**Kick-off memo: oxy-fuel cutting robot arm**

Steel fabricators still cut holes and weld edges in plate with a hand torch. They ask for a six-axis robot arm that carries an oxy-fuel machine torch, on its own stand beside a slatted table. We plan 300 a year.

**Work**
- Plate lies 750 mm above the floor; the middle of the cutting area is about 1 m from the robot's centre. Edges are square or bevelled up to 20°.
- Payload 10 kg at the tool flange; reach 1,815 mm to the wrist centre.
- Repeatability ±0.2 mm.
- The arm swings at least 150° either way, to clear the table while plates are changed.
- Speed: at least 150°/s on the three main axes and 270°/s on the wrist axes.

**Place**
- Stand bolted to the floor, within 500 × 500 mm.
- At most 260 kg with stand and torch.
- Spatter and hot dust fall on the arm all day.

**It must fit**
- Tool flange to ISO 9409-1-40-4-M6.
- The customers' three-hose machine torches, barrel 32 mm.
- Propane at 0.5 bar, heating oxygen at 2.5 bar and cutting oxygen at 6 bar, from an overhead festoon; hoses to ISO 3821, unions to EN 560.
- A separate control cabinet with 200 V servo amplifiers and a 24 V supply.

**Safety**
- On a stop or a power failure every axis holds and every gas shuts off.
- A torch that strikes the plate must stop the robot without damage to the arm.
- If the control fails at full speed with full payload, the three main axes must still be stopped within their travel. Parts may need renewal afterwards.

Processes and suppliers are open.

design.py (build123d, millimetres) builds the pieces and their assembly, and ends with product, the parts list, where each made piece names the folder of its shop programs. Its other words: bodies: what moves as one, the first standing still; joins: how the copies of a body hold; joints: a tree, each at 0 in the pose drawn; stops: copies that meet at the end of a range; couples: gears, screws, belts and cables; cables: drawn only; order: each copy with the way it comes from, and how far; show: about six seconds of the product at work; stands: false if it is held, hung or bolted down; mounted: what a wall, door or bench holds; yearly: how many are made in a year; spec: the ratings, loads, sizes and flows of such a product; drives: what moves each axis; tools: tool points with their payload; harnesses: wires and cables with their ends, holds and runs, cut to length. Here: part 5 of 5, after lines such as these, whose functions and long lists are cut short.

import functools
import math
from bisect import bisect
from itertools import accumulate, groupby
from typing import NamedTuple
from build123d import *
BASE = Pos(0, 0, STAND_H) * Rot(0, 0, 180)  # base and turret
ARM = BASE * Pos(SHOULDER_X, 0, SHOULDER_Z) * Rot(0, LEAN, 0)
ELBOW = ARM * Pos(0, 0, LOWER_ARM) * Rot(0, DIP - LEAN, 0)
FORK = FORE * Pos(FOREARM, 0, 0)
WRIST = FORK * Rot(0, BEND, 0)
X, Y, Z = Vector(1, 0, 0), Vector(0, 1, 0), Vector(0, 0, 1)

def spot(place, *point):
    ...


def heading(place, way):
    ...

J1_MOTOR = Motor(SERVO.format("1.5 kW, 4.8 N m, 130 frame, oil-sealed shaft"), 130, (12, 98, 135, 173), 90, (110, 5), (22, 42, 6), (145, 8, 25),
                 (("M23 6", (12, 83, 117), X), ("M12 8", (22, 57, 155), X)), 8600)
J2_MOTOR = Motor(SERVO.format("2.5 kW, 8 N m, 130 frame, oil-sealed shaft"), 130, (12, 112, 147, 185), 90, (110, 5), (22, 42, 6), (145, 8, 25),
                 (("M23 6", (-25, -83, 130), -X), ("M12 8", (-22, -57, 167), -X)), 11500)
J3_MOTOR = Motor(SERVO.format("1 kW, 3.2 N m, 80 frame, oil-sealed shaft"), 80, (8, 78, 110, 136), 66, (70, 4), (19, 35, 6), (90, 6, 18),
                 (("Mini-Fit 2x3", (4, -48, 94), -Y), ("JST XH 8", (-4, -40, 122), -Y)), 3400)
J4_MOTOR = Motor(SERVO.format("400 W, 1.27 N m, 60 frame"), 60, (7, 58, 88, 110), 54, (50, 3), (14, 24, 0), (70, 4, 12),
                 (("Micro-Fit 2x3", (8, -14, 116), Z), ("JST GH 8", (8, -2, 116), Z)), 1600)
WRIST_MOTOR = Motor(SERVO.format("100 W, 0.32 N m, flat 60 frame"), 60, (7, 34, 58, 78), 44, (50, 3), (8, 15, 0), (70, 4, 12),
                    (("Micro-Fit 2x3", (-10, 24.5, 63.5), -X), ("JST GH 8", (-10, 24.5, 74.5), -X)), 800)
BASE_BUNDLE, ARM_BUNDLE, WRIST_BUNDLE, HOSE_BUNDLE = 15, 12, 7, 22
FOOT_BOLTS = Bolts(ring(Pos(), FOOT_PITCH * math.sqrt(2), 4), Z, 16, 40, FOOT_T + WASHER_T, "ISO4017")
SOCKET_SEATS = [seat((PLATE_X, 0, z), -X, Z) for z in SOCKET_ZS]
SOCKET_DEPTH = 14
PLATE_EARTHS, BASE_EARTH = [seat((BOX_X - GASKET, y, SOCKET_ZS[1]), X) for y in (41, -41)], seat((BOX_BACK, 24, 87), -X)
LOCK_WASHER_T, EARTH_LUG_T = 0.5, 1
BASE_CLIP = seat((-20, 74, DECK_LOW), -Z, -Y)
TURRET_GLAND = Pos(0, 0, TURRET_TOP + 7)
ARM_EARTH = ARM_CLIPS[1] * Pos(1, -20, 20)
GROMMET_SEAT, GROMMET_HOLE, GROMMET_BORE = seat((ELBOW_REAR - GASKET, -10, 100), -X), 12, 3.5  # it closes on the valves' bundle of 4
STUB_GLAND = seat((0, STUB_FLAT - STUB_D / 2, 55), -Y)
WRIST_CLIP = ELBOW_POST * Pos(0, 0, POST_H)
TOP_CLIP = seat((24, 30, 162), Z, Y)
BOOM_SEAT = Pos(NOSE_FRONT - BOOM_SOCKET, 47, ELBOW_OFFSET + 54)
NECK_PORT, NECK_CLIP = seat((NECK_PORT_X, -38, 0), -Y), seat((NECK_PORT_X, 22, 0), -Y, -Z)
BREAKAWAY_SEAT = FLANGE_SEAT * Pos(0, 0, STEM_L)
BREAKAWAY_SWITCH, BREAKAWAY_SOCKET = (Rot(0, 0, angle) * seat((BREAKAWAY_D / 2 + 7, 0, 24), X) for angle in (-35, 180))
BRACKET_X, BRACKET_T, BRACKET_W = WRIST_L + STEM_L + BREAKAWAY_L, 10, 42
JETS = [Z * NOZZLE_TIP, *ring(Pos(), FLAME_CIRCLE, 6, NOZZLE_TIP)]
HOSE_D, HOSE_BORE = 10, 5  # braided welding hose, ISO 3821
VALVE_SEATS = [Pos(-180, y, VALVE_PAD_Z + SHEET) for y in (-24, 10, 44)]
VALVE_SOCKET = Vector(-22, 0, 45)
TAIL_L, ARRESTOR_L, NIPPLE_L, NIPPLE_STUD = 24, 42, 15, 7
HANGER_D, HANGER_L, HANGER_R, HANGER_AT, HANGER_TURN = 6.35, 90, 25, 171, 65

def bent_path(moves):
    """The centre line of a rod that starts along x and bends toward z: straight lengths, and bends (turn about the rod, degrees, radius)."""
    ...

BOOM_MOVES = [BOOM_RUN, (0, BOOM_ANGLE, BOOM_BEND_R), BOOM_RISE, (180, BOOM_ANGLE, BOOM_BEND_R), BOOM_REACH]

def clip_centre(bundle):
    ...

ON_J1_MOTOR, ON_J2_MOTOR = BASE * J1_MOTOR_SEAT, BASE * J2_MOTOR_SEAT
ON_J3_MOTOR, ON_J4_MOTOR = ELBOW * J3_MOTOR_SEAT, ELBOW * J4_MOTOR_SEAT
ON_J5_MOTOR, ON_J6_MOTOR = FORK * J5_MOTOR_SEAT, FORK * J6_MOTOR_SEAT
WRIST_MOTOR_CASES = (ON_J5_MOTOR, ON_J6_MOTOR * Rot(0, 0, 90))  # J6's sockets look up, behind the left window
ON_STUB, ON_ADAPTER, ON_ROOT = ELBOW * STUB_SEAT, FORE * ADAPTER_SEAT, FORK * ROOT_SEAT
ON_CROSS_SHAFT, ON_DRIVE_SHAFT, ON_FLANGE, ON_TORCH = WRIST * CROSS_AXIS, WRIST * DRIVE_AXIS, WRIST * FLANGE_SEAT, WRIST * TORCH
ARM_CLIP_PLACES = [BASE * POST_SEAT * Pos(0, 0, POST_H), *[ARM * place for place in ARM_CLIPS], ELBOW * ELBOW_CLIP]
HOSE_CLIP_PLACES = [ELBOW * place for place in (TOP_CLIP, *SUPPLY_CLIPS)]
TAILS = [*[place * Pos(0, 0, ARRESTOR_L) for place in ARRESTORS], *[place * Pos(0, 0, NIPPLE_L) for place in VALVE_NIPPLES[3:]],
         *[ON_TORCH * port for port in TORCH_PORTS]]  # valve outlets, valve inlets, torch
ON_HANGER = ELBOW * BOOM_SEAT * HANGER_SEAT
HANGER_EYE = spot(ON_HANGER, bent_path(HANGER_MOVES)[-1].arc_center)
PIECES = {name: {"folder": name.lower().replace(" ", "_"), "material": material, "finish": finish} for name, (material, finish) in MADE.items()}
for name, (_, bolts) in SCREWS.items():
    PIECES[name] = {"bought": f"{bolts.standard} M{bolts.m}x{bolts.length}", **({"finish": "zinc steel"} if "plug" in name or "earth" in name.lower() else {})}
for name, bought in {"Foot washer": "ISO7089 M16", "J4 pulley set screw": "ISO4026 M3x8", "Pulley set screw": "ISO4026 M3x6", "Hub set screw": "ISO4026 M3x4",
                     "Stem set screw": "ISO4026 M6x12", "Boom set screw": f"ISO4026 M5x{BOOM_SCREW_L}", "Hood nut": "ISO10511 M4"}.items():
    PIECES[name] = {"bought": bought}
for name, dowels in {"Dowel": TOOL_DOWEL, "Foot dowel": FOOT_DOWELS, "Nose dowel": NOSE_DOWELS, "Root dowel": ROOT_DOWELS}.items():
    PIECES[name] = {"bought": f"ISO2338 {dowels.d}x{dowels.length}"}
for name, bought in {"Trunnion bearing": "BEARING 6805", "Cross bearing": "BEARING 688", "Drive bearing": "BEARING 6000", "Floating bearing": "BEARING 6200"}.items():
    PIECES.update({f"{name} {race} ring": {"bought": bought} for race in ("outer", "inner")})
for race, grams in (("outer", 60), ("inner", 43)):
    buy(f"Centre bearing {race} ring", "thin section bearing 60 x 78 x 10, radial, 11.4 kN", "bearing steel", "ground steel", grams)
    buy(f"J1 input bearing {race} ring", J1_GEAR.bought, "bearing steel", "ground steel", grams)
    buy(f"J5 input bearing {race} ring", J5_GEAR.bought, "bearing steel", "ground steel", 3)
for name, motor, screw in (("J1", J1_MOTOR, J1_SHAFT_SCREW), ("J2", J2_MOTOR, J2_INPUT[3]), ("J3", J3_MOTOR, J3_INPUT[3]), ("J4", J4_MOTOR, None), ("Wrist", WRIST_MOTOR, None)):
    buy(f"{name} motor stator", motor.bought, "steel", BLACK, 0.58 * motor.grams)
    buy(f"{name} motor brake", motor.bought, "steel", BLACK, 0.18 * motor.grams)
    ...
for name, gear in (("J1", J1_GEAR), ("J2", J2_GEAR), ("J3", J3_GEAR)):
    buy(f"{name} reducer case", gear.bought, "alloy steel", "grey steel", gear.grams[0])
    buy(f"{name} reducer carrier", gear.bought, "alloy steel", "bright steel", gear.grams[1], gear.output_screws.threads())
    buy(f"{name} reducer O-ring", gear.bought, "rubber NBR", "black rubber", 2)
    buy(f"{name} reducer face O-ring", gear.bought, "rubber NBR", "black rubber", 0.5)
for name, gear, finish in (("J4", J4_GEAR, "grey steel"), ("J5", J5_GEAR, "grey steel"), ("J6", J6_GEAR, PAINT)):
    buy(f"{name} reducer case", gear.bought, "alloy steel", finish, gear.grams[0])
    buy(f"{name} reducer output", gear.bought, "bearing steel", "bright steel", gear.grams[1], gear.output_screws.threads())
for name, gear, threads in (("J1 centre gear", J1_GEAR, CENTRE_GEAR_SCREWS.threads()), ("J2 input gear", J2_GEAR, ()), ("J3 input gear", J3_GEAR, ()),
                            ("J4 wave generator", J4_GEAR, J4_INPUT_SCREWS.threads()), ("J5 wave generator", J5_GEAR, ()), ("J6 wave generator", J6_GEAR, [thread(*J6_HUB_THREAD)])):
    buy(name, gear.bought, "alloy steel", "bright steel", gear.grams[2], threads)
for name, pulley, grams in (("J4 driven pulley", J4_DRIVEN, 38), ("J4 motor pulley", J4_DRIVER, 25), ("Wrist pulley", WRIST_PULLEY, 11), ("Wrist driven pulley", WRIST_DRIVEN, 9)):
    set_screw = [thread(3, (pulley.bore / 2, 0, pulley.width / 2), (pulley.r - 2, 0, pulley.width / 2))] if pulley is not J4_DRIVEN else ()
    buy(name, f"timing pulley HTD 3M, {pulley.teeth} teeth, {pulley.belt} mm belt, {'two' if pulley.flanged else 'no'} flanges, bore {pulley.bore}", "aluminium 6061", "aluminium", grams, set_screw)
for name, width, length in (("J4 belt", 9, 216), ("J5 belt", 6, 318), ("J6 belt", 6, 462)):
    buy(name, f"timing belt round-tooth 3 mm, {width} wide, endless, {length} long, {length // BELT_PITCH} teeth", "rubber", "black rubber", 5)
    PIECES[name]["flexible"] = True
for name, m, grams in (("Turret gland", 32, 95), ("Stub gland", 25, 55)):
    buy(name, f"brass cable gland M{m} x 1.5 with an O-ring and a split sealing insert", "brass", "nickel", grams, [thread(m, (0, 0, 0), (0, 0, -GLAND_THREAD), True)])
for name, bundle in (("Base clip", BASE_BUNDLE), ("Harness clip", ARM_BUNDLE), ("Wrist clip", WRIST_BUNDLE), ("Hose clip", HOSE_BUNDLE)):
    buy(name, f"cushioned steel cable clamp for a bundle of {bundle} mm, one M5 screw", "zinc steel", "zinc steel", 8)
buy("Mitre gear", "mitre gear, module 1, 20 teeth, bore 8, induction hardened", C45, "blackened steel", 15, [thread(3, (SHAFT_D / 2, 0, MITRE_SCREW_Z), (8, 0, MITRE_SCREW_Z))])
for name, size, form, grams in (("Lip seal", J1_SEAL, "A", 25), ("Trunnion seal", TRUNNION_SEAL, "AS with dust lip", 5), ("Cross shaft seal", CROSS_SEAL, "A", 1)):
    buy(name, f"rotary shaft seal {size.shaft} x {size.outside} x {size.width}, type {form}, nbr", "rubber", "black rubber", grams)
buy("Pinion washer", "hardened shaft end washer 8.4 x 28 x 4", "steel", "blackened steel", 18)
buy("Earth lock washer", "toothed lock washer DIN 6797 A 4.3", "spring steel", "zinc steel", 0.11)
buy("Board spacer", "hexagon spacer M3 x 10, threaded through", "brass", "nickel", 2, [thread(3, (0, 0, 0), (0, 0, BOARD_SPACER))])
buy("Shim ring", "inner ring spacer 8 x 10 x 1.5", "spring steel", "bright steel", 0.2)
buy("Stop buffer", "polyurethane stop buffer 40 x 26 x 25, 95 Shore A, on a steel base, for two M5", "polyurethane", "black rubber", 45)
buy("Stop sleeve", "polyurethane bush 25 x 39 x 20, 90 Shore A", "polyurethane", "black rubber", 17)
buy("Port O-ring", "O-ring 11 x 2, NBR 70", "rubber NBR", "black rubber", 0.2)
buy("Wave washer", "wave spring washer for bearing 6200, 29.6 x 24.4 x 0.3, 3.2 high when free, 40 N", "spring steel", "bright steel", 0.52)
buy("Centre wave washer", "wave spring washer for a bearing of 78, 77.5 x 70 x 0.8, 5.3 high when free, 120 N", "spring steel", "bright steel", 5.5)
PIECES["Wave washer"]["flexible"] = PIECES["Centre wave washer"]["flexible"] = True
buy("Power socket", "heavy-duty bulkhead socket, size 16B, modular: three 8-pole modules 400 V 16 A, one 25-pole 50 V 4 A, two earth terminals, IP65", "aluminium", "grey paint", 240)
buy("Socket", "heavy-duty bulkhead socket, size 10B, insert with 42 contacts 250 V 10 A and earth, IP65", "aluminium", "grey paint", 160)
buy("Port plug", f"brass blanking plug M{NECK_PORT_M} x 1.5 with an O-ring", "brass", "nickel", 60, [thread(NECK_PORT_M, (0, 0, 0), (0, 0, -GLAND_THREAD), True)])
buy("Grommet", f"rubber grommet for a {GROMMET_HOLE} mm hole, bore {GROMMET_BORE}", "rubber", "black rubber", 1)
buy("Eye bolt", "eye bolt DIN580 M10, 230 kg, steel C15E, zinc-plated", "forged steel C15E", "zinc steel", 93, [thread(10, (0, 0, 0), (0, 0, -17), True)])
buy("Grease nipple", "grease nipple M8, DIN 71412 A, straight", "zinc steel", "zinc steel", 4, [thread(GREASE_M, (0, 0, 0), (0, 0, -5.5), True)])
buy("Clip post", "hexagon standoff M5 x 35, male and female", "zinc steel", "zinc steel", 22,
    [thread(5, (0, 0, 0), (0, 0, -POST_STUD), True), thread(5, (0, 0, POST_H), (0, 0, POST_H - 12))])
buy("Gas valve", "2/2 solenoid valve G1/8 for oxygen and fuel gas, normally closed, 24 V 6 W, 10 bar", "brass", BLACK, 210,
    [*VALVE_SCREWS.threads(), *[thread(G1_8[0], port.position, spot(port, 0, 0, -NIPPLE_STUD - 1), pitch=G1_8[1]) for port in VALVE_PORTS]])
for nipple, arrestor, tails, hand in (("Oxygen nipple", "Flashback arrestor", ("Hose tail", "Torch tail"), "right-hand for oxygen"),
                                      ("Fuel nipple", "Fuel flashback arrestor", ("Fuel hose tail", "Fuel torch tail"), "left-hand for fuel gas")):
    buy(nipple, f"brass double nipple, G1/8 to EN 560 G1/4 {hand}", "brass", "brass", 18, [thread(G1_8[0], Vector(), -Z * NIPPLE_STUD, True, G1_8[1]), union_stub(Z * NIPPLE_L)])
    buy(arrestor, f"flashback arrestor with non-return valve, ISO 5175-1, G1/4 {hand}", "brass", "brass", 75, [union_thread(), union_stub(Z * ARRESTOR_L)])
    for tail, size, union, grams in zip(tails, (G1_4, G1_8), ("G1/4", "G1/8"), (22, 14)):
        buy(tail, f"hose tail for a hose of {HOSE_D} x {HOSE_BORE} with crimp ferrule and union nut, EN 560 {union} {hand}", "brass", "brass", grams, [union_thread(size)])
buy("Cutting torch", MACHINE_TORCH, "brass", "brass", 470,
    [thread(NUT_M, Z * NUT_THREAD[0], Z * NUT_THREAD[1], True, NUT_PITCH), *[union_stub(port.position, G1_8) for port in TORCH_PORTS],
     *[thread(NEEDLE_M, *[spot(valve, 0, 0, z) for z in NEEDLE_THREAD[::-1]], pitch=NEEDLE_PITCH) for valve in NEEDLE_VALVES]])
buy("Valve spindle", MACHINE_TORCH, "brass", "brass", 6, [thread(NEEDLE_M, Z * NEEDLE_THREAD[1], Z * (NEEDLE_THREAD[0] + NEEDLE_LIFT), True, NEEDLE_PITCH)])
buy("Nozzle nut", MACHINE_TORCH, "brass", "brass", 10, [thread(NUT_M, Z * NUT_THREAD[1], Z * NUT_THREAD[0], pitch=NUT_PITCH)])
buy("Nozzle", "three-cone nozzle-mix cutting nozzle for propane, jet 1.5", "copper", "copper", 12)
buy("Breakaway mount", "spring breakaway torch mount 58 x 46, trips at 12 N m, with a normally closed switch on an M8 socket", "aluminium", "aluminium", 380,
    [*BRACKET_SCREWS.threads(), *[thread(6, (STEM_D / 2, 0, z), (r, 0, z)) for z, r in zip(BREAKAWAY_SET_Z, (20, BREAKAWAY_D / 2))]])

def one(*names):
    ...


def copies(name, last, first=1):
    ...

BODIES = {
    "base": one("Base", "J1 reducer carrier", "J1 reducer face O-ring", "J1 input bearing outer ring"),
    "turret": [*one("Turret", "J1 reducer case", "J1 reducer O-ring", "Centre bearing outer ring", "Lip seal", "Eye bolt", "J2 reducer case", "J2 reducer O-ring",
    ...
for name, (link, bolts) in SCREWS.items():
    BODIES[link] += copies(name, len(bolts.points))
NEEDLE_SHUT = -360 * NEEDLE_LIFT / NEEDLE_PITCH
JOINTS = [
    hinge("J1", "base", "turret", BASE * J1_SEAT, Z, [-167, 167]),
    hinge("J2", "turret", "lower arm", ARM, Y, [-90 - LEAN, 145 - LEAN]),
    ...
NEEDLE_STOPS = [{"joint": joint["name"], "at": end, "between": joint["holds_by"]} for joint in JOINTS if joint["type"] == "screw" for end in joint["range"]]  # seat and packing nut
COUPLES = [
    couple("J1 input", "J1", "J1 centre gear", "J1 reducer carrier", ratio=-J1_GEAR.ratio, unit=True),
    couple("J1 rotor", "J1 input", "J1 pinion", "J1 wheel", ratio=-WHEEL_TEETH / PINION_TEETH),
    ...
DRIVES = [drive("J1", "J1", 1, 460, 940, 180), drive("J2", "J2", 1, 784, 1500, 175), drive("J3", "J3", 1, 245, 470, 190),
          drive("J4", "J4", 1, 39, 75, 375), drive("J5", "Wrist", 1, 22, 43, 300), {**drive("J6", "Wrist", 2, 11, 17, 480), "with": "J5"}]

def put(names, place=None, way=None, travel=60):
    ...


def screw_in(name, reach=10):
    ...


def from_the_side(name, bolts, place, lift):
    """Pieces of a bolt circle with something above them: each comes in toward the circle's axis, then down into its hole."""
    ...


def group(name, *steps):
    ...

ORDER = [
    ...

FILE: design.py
    group("stand", put("Stand foot"), put(copies("Stand leg", 4), BASE, Z, 20), put(copies("Stand brace", 4), BASE, Z, 20), put("Stand top", BASE, Z, 20),
          put(copies("Foot dowel", 2), BASE, Z, 20)),
    put("@stand", BASE, -Z, 50), *from_the_side("Foot washer", FOOT_BOLTS.moved(BASE), BASE, 10), *from_the_side("Foot bolt", FOOT_BOLTS.moved(BASE), BASE, 50),
    group("boom", put("Hose boom"), put("Hose hanger", ON_HANGER, X, 20)),
    put("@boom", ELBOW, X, 40), put(copies("Boom set screw", 2), ELBOW, Z, 20),
    put("Dowel", WRIST, X, 20), put("Tool stem", WRIST, X, 20), screw_in("Tool screw"),
    put("Breakaway mount", WRIST, X, 30), put(copies("Stem set screw", 2), ON_FLANGE, X, 30), put("Torch bracket", WRIST, X, 20), screw_in("Bracket screw"),
    group("torch", put(["Cutting torch", *copies("Valve spindle", 2)]), put("Nozzle", ON_TORCH, -Z, 30), put("Nozzle nut", ON_TORCH, -Z, 30),
          *[put(name, ON_TORCH, Z, 15) for name in ("Fuel torch tail", *copies("Torch tail", 2))]),
    put("@torch", ON_TORCH, Z, 170), screw_in("Torch clamp screw"),
    put(copies("Hose clip", 3, 2), HOSE_CLIP_PLACES[1], Z, 20), screw_in("Supply clip screw", 20),
    put("Hose clip-1", ELBOW, Z, 20), screw_in("Top clip screw", 20),
    put("Valve hood", ELBOW, Z, 90), screw_in("Left hood screw"), screw_in("Right hood screw"),
    *[{"put": [f"Hood nut-{k}"], "path": [heading(ELBOW, inward * 7), heading(ELBOW, along * 20)]} for k, (inward, along) in enumerate(((Y, -X), (Y, X), (-Y, -X), (-Y, X)), 1)],
]

JOINS = [
    *[[leg, plate, "weld"] for leg in copies("Stand leg", 4) for plate in one("Stand top", "Stand foot")],  # MIG fillets
    *[[f"Stand brace-{k + 1}", f"Stand leg-{leg % 4 + 1}", "weld"] for k in range(4) for leg in (k, k - 1)],
    [*one("Hose hanger", "Hose boom"), "weld"],
    [*one("Torch bracket", "Cutting torch"), "clamp"],
    [*one("Drive bearing outer ring", "Wrist body"), "glue"],  # retaining compound, as its load reverses
    *[[*one(guard, "Lower arm"), "glue"] for guard in ("Lower edge guard", "Upper edge guard")],  # polyurethane sealant
    *[[*one(*pair), "press"] for pair in (("Dowel", "Tool flange"), *[(pin, "Forearm") for pin in copies("Root dowel", 2)],  # m6 in H7
                                          *[(pin, "Stand top") for pin in copies("Foot dowel", 2)], *[(pin, "Elbow housing") for pin in copies("Nose dowel", 2)])],
    *[[*one(*pair), "press"] for pair in (("J1 stop pin", "Base"), ("Stop pin", "Turret"), *zip(copies("Stop sleeve", 3), ("J1 stop pin", "Stop pin", "J1 stop pin")))],
    *[[*one(*pair), "press"] for pair in (("Cable tube", "J1 reducer carrier"), ("Trunnion seal", "Bearing cover"), ("Cross shaft seal", "Trunnion"), ("Wrist cap", "J6 reducer case"))],
    *[[*one(*pair), "press"] for pair in (("Lip seal", "Turret"), ("Centre bearing inner ring", "J1 centre gear"), ("Trunnion bearing inner ring", "Trunnion"),
                                          ("Drive bearing inner ring", "Drive shaft"), ("Floating bearing inner ring", "Drive shaft"),
                                          *[(race, "Cross shaft") for race in copies("Cross bearing inner ring", 2)])],
]

# ================================================================ Wiring
# The cabinet is left out; its two cables plug into the base.
#   Power socket-1:     six servo amplifiers, 200 V, each by U, V, W and PE to its motor, on the 16 A contacts 1 to 24:
#                       J1 8.4 A (25 A peak), J2 12 A (36), J3 5.4 A (16), J4 2.4 A (7), J5 and J6 0.9 A (2.7);
#                       24 V 5 A supply, on the 4 A contacts from 25: six brake relays (0.3 to 0.8 A each), three valve outputs (0.25 A each)
#                       and the loop through the breakaway mount's switch. Each of these outputs has a fuse of its own, 1.6 A.
#   Socket-1, encoders: 1 A for the 5 V encoders, held at 5.2 V on this socket and fused on the encoder board, and one RS-485 pair from each encoder to its amplifier.
#                       The board's 3.6 V cell keeps the turn counts while the cabinet is off.
#                       Each screen's drain wire has a pin of its own in every plug, from the encoder's case through the board to this socket's earth contact.
#   Each amplifier is fused, and trips on its motor's overload by I2t.
#   The stop buttons on pendant and cabinet, and the breakaway switch, drop the amplifiers' contactor and the 24 V: all brakes close and all valves shut.
SOCKET_INSIDE = [spot(BASE * place, 0, 0, -SOCKET_DEPTH) for place in SOCKET_SEATS]
MOTORS = {1: ("J1", 1, J1_MOTOR, ON_J1_MOTOR), 2: ("J2", 1, J2_MOTOR, ON_J2_MOTOR), 3: ("J3", 1, J3_MOTOR, ON_J3_MOTOR),
          4: ("J4", 1, J4_MOTOR, ON_J4_MOTOR), 5: ("Wrist", 1, WRIST_MOTOR, ON_J5_MOTOR), 6: ("Wrist", 2, WRIST_MOTOR, WRIST_MOTOR_CASES[1])}
MOTOR_LEADS = {1: ("1.5 mm2", 8.4, 0.8), 2: ("2.5 mm2", 12, 0.8), 3: ("AWG18", 5.4, 0.4), 4: ("AWG22", 2.4, 0.3), 5: ("AWG24", 0.9, 0.3), 6: ("AWG24", 0.9, 0.3)}
EARTH_WIRE = "2.5 mm2 green-yellow flex"
ENCODER_COLOURS = ("red", "black", "blue", "violet", "brown", "grey", "green", "green")  # drain wires are sleeved green
ENCODER_INPUT_NETS = ["+5V_IN", "GND", *[f"SD{axis}{line}" for axis in MOTORS for line in "+-"], "SCREEN", "SCREEN"]
SOCKET_EARTH = 43


def encoder_nets(axis):
    return ["+5V", "GND", f"SD{axis}+", f"SD{axis}-", "VBAT", "GND", "SCREEN", "SCREEN"]


def socket_end(k, socket, pins, amps):
    return {"on": "Connector plate-1", "drawn": socket, "by": f"heavy-duty {pins}", "amps": amps, "mm2": 2.5, "at": SOCKET_INSIDE[k], "out": heading(BASE, X)}


def earth_lug(screw, frame, place, way):
    return {"on": screw, "by": "ring M4", "at": spot(frame * place, 0, 0, LOCK_WASHER_T), "out": heading(frame, way), "row": heading(frame * place, Z)}


def motor_ends(axis):
    name, copy, motor, place = MOTORS[axis]
    return {f"{end}{axis}": {"on": f"{name} motor {part}-{copy}", "by": plug, "at": spot(place, *mouth), "out": heading(place, way),
                             "row": heading(place, Z if abs(way.X) else X), "fitted_in_place": True, "keyed": "length of the branch"}
            for (end, part), (plug, mouth, way) in zip((("motor", "brake"), ("encoder", "encoder")), motor.sockets)}


def in_clip(copy, place, bundle):
    return {"by": copy, "at": spot(place, clip_centre(bundle)), "along": heading(place, Y)}


def in_gland(copy, place):
    return {"by": copy, "at": spot(place, 0, 0, 13), "along": heading(place, Z)}


def led(place, *points):
    return [spot(place, *point) for point in points]


def sleeved(*via, cover="sleeve"):
    return {"via": list(via), "cover": cover}


def motor_wires(axis, start, pins, end):
    """A motor's three phases, its earth and its brake's pair, from these pins of one end to pins 1 to 6 of the other."""
    size, amps, brake = MOTOR_LEADS[axis]
    wires = ((f"U{axis}", f"{size} brown", amps), (f"V{axis}", f"{size} black", amps), (f"W{axis}", f"{size} grey", amps),
             ("PE", f"{size} green-yellow", 0), (f"BRAKE{axis}+", "AWG24 red", brake), (f"BRAKE{axis}-", "AWG24 blue", brake))
    return [[net, f"{start}.{pin}", f"{end}.{k}", f"{wire} PTFE flex", load] for k, (pin, (net, wire, load)) in enumerate(zip(pins, wires), 1)]


def encoder_cables(axis, start, end):
    """A quad for the supplies and a twisted pair for the data, each with its drain wire, a spiral screen and a thin FEP jacket."""
    return [{"kind": f"{len(pins)}x0.08 screened FEP robot cable", "d": d, "from": start, "to": end,
             "cores": [[encoder_nets(axis)[pin - 1], str(pin), str(pin), ENCODER_COLOURS[pin - 1], amps * (pin != drain)] for pin in (*pins, drain)]}
            for pins, drain, d, amps in (((1, 2, 5, 6), 7, 2.2, 0.12), ((3, 4), 8, 2, 0.03))]


def wrist_plugs(way):
    """The wrist's harness parts from the arm's behind the elbow's rear cover; its plugs pass J4's liner."""
    return {name: {"by": plug, "body": "elbow", "at": spot(ELBOW, -135, 14, z), "out": heading(ELBOW, way), "row": heading(ELBOW, X), "keyed": "numbered sleeve"}
            for name, plug, z in (("power5", "Micro-Fit 2x3", 126), ("power6", "Micro-Fit 2x3", 116), ("signal5", "DF11 2x4", 107), ("signal6", "DF11 2x4", 100))}


SWITCH_PLUG = {"by": "Micro-Fit 2", "body": "elbow", "at": spot(ELBOW, -128, -7, 158), "row": heading(ELBOW, Z), "keyed": "coloured sleeve"}
ARM_HARNESS = {
    "name": "Arm", "after": "Tray screw-1",
    "ends": {"power": socket_end(0, "Power socket-1", 51, 16),
             "earth": earth_lug("Earth screw-1", BASE, PLATE_EARTHS[0], -Z), "arm earth": earth_lug("Arm earth screw-1", ARM, ARM_EARTH, -Z),
             **{f"board{axis}": {"board": "Encoder board-1", "ref": f"J{axis}", "keyed": "numbered sleeve"} for axis in MOTORS},
             **{name: end for axis in (1, 2, 3, 4) for name, end in motor_ends(axis).items()},
             **{name: {**end, "mates": f"Wrist.{name}", "fitted_in_place": True} for name, end in wrist_plugs(-Y).items()},
             "switch": {**SWITCH_PLUG, "out": heading(ELBOW, -X), "mates": "Torch hoses.switch", "fitted_in_place": True},
             **{f"valve{k}": {"on": f"Gas valve-{k}", "by": "Micro-Fit 2", "at": spot(ELBOW * place, VALVE_SOCKET), "out": heading(ELBOW, -X), "row": heading(ELBOW, Y),
                              "fitted_in_place": True, "keyed": "coloured sleeve"} for k, place in enumerate(VALVE_SEATS, 1)}},
    "holds": {"base clip": in_clip("Base clip-1", BASE * BASE_CLIP, BASE_BUNDLE), "boards": {"at": spot(BASE, -58, -42, 46), "along": heading(BASE, Vector(0.7, -0.7, 0))},
              "turret gland": in_gland("Turret gland-1", BASE * TURRET_GLAND), "stub gland": in_gland("Stub gland-1", ON_STUB * STUB_GLAND),
              **{f"clip{k}": in_clip(f"Harness clip-{k}", place, ARM_BUNDLE) for k, place in enumerate(ARM_CLIP_PLACES, 1)},
              "motors": {"at": spot(BASE, 0, 30, 335), "along": heading(BASE, Vector(0, 0.7, 0.7))},
              "grommet": {"by": "Grommet-1", "at": spot(ELBOW * GROMMET_SEAT, 0, 0, 1), "along": heading(ELBOW, X), "after": "Rear cover screw-1"}},
    "runs": [sleeved("power", 320, *led(BASE, (-135, -12, 28), (-85, -42, 22), (-42, -22, 22), (-52, 28, 22), (-74, 66, 44)), "base clip", cover="braid"),
             ["power", 90, *led(BASE, (-155, 20, 30), (-170, 42, 48)), "earth"],
             sleeved("base clip", 200, *led(BASE, (-68, 68, 70), (-92, 10, 54)), "boards", cover="braid"), *[["boards", 92 + 5 * axis, f"board{axis}"] for axis in MOTORS],
             ["base clip", 460, *led(BASE, (45, 88, 62), (85, 50, 38), (58, 8, 24), (14, 0, 42), (0, 0, 100)), "turret gland"],
             sleeved("turret gland", 75, "motors"),
             sleeved("motors", 100, *led(BASE, (8, 65, 358)), "motor1"),
             sleeved("motors", 110, *led(BASE, (2, 55, 380)), "encoder1"),
             sleeved("motors", 270, *led(BASE, (5, 150, 465)), "motor2"),
             sleeved("motors", 295, *led(BASE, (15, 190, 445)), "encoder2"),
             sleeved("turret gland", 190, *led(BASE, (-12, -32, 314), (-4, -85, 308)), "clip1", 445, *led(ARM, (-15, -102, -30), (-5, -102, 120)), "clip2", 318,
                     "clip3", 280, *led(ARM, (0, -112, 690), (-10, -118, 750)), "stub gland"),
             ["clip2", 290, *led(ARM, (9, -100, 400)), "arm earth"],
             sleeved("stub gland", 175, *led(ELBOW, (19, -70, 104), (-10, -28, 98)), "clip4", cover="ties"),
             sleeved("clip4", 260, *led(ELBOW, (-110, 5, 80), (-75, 80, 74), (-70, 130, 68)), "motor3", cover="braid"),
             ["clip4", 305, *led(ELBOW, (-118, 5, 76), (-80, 80, 72), (-72, 150, 66)), "encoder3"],
             sleeved("clip4", 155, *led(ELBOW, (-112, 10, 110)), "motor4", cover="braid"),
             ["clip4", 145, *led(ELBOW, (-105, 10, 100)), "encoder4"],
             *[["clip4", 97, name] for name in wrist_plugs(Y)],
             sleeved("clip4", 115, "grommet"), sleeved("grommet", 180, *led(ELBOW, (-218, -7, 135), (-195, -7, 157)), "switch"),
             *[sleeved("grommet", length, *led(ELBOW, (-245, place.position.Y + 17, 150)), f"valve{k}")
               for k, (place, length) in enumerate(zip(VALVE_SEATS, (175, 180, 200)), 1)]],
    "wires": [["PE", "power.50", "earth.1", EARTH_WIRE], ["PE", "power.51", "arm earth.1", EARTH_WIRE],
              *[wire for axis in MOTORS
                for wire in motor_wires(axis, "power", [*range(4 * axis - 3, 4 * axis + 1), 23 + 2 * axis, 24 + 2 * axis], f"motor{axis}" if axis < 5 else f"power{axis}")],
              *[[f"VALVE{k}{pole}", f"power.{34 + 2 * k + pin}", f"valve{k}.{pin}", f"AWG24 {colour} PTFE flex", 0.25]
                for k in (1, 2, 3) for pin, pole, colour in ((1, "+", "red"), (2, "-", "black"))],
              *[[f"BREAKAWAY{pin}", f"power.{42 + pin}", f"switch.{pin}", "AWG24 white PTFE flex", 0.05] for pin in (1, 2)]],
    "cables": [cable for axis in MOTORS for cable in encoder_cables(axis, f"board{axis}", f"encoder{axis}" if axis < 5 else f"signal{axis}")],
}
# Fitted to the forearm on the bench, where its clip is closed; a draw wire takes its plugs through J4 as the forearm goes on
WRIST_HARNESS = {
    "name": "Wrist", "after": "J6 plate screw-1",
    "ends": {**{name: {**end, "mates": f"Arm.{name}", "after": "Tray screw-1"} for name, end in wrist_plugs(Y).items()},
             **{name: end for axis in (5, 6) for name, end in motor_ends(axis).items()}},
    "holds": {"neck clip": in_clip("Wrist clip-2", FORK * NECK_CLIP, WRIST_BUNDLE),
              "elbow clip": {**in_clip("Wrist clip-1", ELBOW * WRIST_CLIP, WRIST_BUNDLE), "after": "Tray screw-1"}},
    "runs": [["elbow clip", 659, *led(ELBOW, (80, 0, 100), (165, 0, 100)), "neck clip"],
             *[["elbow clip", 175, *led(ELBOW, (-95, 30, 84), (-112, 62, 88)), name] for name in wrist_plugs(Y)],
             sleeved("neck clip", 180, *led(FORK, (-245, -5, 24), (-175, -14, 27)), "motor5", cover="braid"),
             ["neck clip", 180, *led(FORK, (-240, -14, 23), (-170, -27, 25)), "encoder5"],
             sleeved("neck clip", 110, *led(FORK, (-235, 17, 24)), "motor6", cover="braid"), ["neck clip", 115, *led(FORK, (-238, 26, 18)), "encoder6"]],
    "wires": [wire for axis in (5, 6) for wire in motor_wires(axis, f"power{axis}", range(1, 7), f"motor{axis}")],
    "cables": [cable for axis in (5, 6) for cable in encoder_cables(axis, f"signal{axis}", f"encoder{axis}")],
}
EARTH_STRAP = {
    "name": "Earth strap", "after": "Base earth screw-1",
    "ends": {"base": earth_lug("Base earth screw-1", BASE, BASE_EARTH, -Y), "plate": earth_lug("Earth screw-2", BASE, PLATE_EARTHS[1], -Z)},
    "runs": [["base", 200, *led(BASE, (-152, -28, 82), (-135, -40, 62), (-115, -40, 46), (-140, -42, 36), (-172, -42, 48)), "plate"]],
    "wires": [["PE", "base.1", "plate.1", EARTH_WIRE]],
}
ENCODER_LINK = {
    "name": "Encoder link", "after": "Tray screw-1",
    "ends": {"socket": socket_end(1, "Socket-1", SOCKET_EARTH, 10), "board": {"board": "Encoder board-1", "ref": "J7"}},
    "runs": [["socket", 440, *led(BASE, (-130, -20, 64), (-60, -70, 68), (20, -90, 70), (84, -62, 62), (60, -22, 50), (22, -60, 40)), "board"]],
    "cables": [{"kind": "6x2x0.14 screened twisted pair cable with a supply pair of 0.34", "d": 5.5, "from": "socket", "to": "board",
                "cores": [*[[net, str(pin), str(pin), f"{ENCODER_COLOURS[pin - 1]} 0.34 mm2", 0.72] for pin, net in enumerate(ENCODER_INPUT_NETS[:2], 1)],
                          *[[net, str(pin), str(pin), ENCODER_COLOURS[3 - pin % 2], 0.03] for pin, net in enumerate(ENCODER_INPUT_NETS[2:-2], 3)],
                          ["SCREEN", str(SOCKET_EARTH), str(len(ENCODER_INPUT_NETS)), ENCODER_COLOURS[-1], 0]]}],
}
HOSE_COLOURS = ("orange", "blue", "blue")
TAIL_COPIES = [name for fuel, oxygen, k in (("Fuel hose tail", "Hose tail", 1), ("Fuel hose tail", "Hose tail", 2), ("Fuel torch tail", "Torch tail", 1))
               for name in (f"{fuel}-{k}", *copies(oxygen, 2 * k, 2 * k - 1))]


def hose(colour, start, end):
    return {"kind": f"{colour} rubber hose {HOSE_D}x{HOSE_BORE}", "d": HOSE_D, "from": start, "to": end}


def hose_ends(*numbers):
    return {f"tail{k}": {"on": TAIL_COPIES[k - 1], "by": "fitting", "at": spot(TAILS[k - 1], 0, 0, TAIL_L), "out": heading(TAILS[k - 1], Z)} for k in numbers}


# The hose pack lies in the hanger's eye, and is tied there. From it to the torch it hangs free, behind the fork, and that whole length takes up J4, J5 and J6.
# The breakaway switch's cable leaves the pack above the torch, and is tied along the bracket's right side
ON_SWITCH_SOCKET, BRACKET_SLANT = WRIST * BREAKAWAY_SEAT * BREAKAWAY_SOCKET, heading(WRIST * Rot(0, -52, 0), X)

TORCH_HOSES = {
    "name": "Torch hoses", "after": "Top clip screw-1",
    "ends": {**hose_ends(1, 2, 3, 7, 8, 9), "switch": {**SWITCH_PLUG, "out": heading(ELBOW, X), "mates": "Arm.switch"},
             "breakaway": {"on": "Breakaway mount-1", "by": "M8 3", "at": ON_SWITCH_SOCKET.position, "out": heading(ON_SWITCH_SOCKET, Z), "exit": BRACKET_SLANT}},
    "holds": {"top clip": in_clip("Hose clip-1", ELBOW * TOP_CLIP, HOSE_BUNDLE),
              "hanger": {"tie": "Hose hanger-1", "at": HANGER_EYE - Z * 10, "along": heading(Rot(0, 0, HANGER_TURN) * Rot(0, 12, 0), X)},
              "sleeve's end": {"at": spot(ON_TORCH, -6, -6, 106), "along": heading(ON_TORCH * Rot(17, -16, 0), Z)},
              "bracket tie": {"tie": "Torch bracket-1", "at": spot(WRIST, BRACKET_X + 34, -BRACKET_W / 2 - 3, 62), "along": BRACKET_SLANT}},
    "runs": [*[sleeved(f"tail{k}", length, "top clip") for k, length in enumerate((120, 112, 118), 1)],
             sleeved("switch", 162, *led(ELBOW, (-85, -7, 166)), "top clip"),
             sleeved("top clip", 660, *led(ELBOW, (125, 45, 165), (355, 65, 125), (545, 25, 160)),
                     "hanger", 1100, *led(ELBOW, (610, -25, 140), (760, -85, 60), (810, -145, -160), (925, -45, 120), (985, -55, 135)), "sleeve's end", cover="grey sleeve"),
             *[sleeved("sleeve's end", length, f"tail{k}", cover="grey sleeve") for k, length in enumerate((44, 43, 46), 7)],
             sleeved("sleeve's end", 126, *led(ON_TORCH, (-14, -20, 72), (-24, -27, 30)), "bracket tie", 87, "breakaway", cover="grey sleeve")],
    "cables": [*[hose(colour, f"tail{k}", f"tail{k + 6}") for k, colour in enumerate(HOSE_COLOURS, 1)],
               {"kind": "2x0.25 robot cable", "d": 4.2, "from": "switch", "to": "breakaway",
                "cores": [["BREAKAWAY1", "1", "1", "brown", 0.05], ["BREAKAWAY2", "2", "3", "blue", 0.05]]}],
}
CORD_TOP, CORD_FOOT = spot(ELBOW * BOOM_SEAT, bent_path(BOOM_MOVES)[-1] @ 1), spot(ELBOW, 670, -288, -6)
HOSE_CORD = {"d": 4, "finish": "black rubber", "through": [["elbow", end, (CORD_FOOT - CORD_TOP).normalized()] for end in (CORD_TOP, CORD_FOOT)]}
SUPPLY_HOSES = {
    "name": "Supply hoses", "after": "Top clip screw-1",
    "ends": {**hose_ends(4, 5, 6), "hall": {"by": "open", "body": "elbow", "at": spot(ELBOW, -378, 180, -424), "out": heading(Rot(0, 10, 0), -Z)}},
    "holds": {f"clip{k}": in_clip(f"Hose clip-{k}", HOSE_CLIP_PLACES[k - 1], HOSE_BUNDLE) for k in (2, 3)},
    "runs": [*[[f"tail{k}", length, *led(ELBOW, (-275, place.position.Y, 120), (-225, 13, 70)), "clip2"] for k, place, length in zip((4, 5, 6), VALVE_SEATS, (235, 230, 235))],
             sleeved("clip2", 45, "clip3", 1230, *led(ELBOW, (0, 95, -135), (55, 110, -222), (120, 120, -370), (145, 130, -495), (123, 140, -568), (38, 150, -590),
                                                      (-130, 160, -568), (-310, 170, -473)), "hall", cover="ties")],
    "cables": [hose(colour, "hall", f"tail{k}") for k, colour in enumerate(HOSE_COLOURS, 4)],
}


# ================================================================ At work
def pose(seconds, *angles, **how):
    return {"move": {f"J{axis}": angle for axis, angle in enumerate(angles, 1)}, "seconds": seconds, **how}


SHOW = [
    pose(0.8, 0, 16.3, 20.6, 1.1, 4, -1.7, steady=True),  # a bevel cut 250 outward
    pose(0.5, -6.7, 8.8, 8.3, 30.8, -21.1, -28),  # the torch comes upright about its tip
    pose(0.8, 11.5, 9.7, 9.5, 17.3, -22.2, 1.5, steady=True),  # a square cut 330 across
    pose(0.8, 15, -7, -9.6, 14.2, -24.5, 7.7, steady=True),  # and one back
    pose(0.4, 15, -18.1, -4.1, 15.7, -7.9, 6),  # it lifts off
    pose(1.5, 150, -15, 20, 0, 35, 0),  # and swings clear while the plate is changed
    pose(1.4, 0, 0, 0, 0, 0, 0),
]


def gas_way(gas, bar, port, jet, valve=None):
    return {"of": gas, "bar": bar, "in": spot(TAILS[6 + port], 0, 0, TAIL_L - 2), "out": spot(ON_TORCH, JETS[jet] + Z), "bore": 0.9 if jet else 1.4,
            **({"open": {valve: 0}, "shut": {valve: NEEDLE_SHUT}} if valve else {})}


product = {
    "name": "Six-axis cutting robot",
    "yearly": 300,
    "pieces": PIECES,
    "bodies": BODIES,
    "joins": JOINS,
    "joints": JOINTS,
    "stops": NEEDLE_STOPS,
    "couples": COUPLES,
    "drives": DRIVES,
    "tools": [{"on": "Tool flange-1", "at": ON_FLANGE.position, "payload_kg": 10}],
    "harnesses": [ARM_HARNESS, WRIST_HARNESS, EARTH_STRAP, ENCODER_LINK, TORCH_HOSES, SUPPLY_HOSES],
    "cables": [HOSE_CORD],
    "order": ORDER,
    "show": SHOW,
    "stands": False,
    "mounted": ["Stand foot-1"],
    "spec": {"grams": 233000, "volts": 200, "mates": [["Tool flange-1", "PCD 40"]],
             "flows": [gas_way("propane", 0.5, 0, 1, "fuel valve"), gas_way("oxygen", 6, 1, 0), gas_way("oxygen", 2.5, 2, 4, "oxygen valve")]},
}
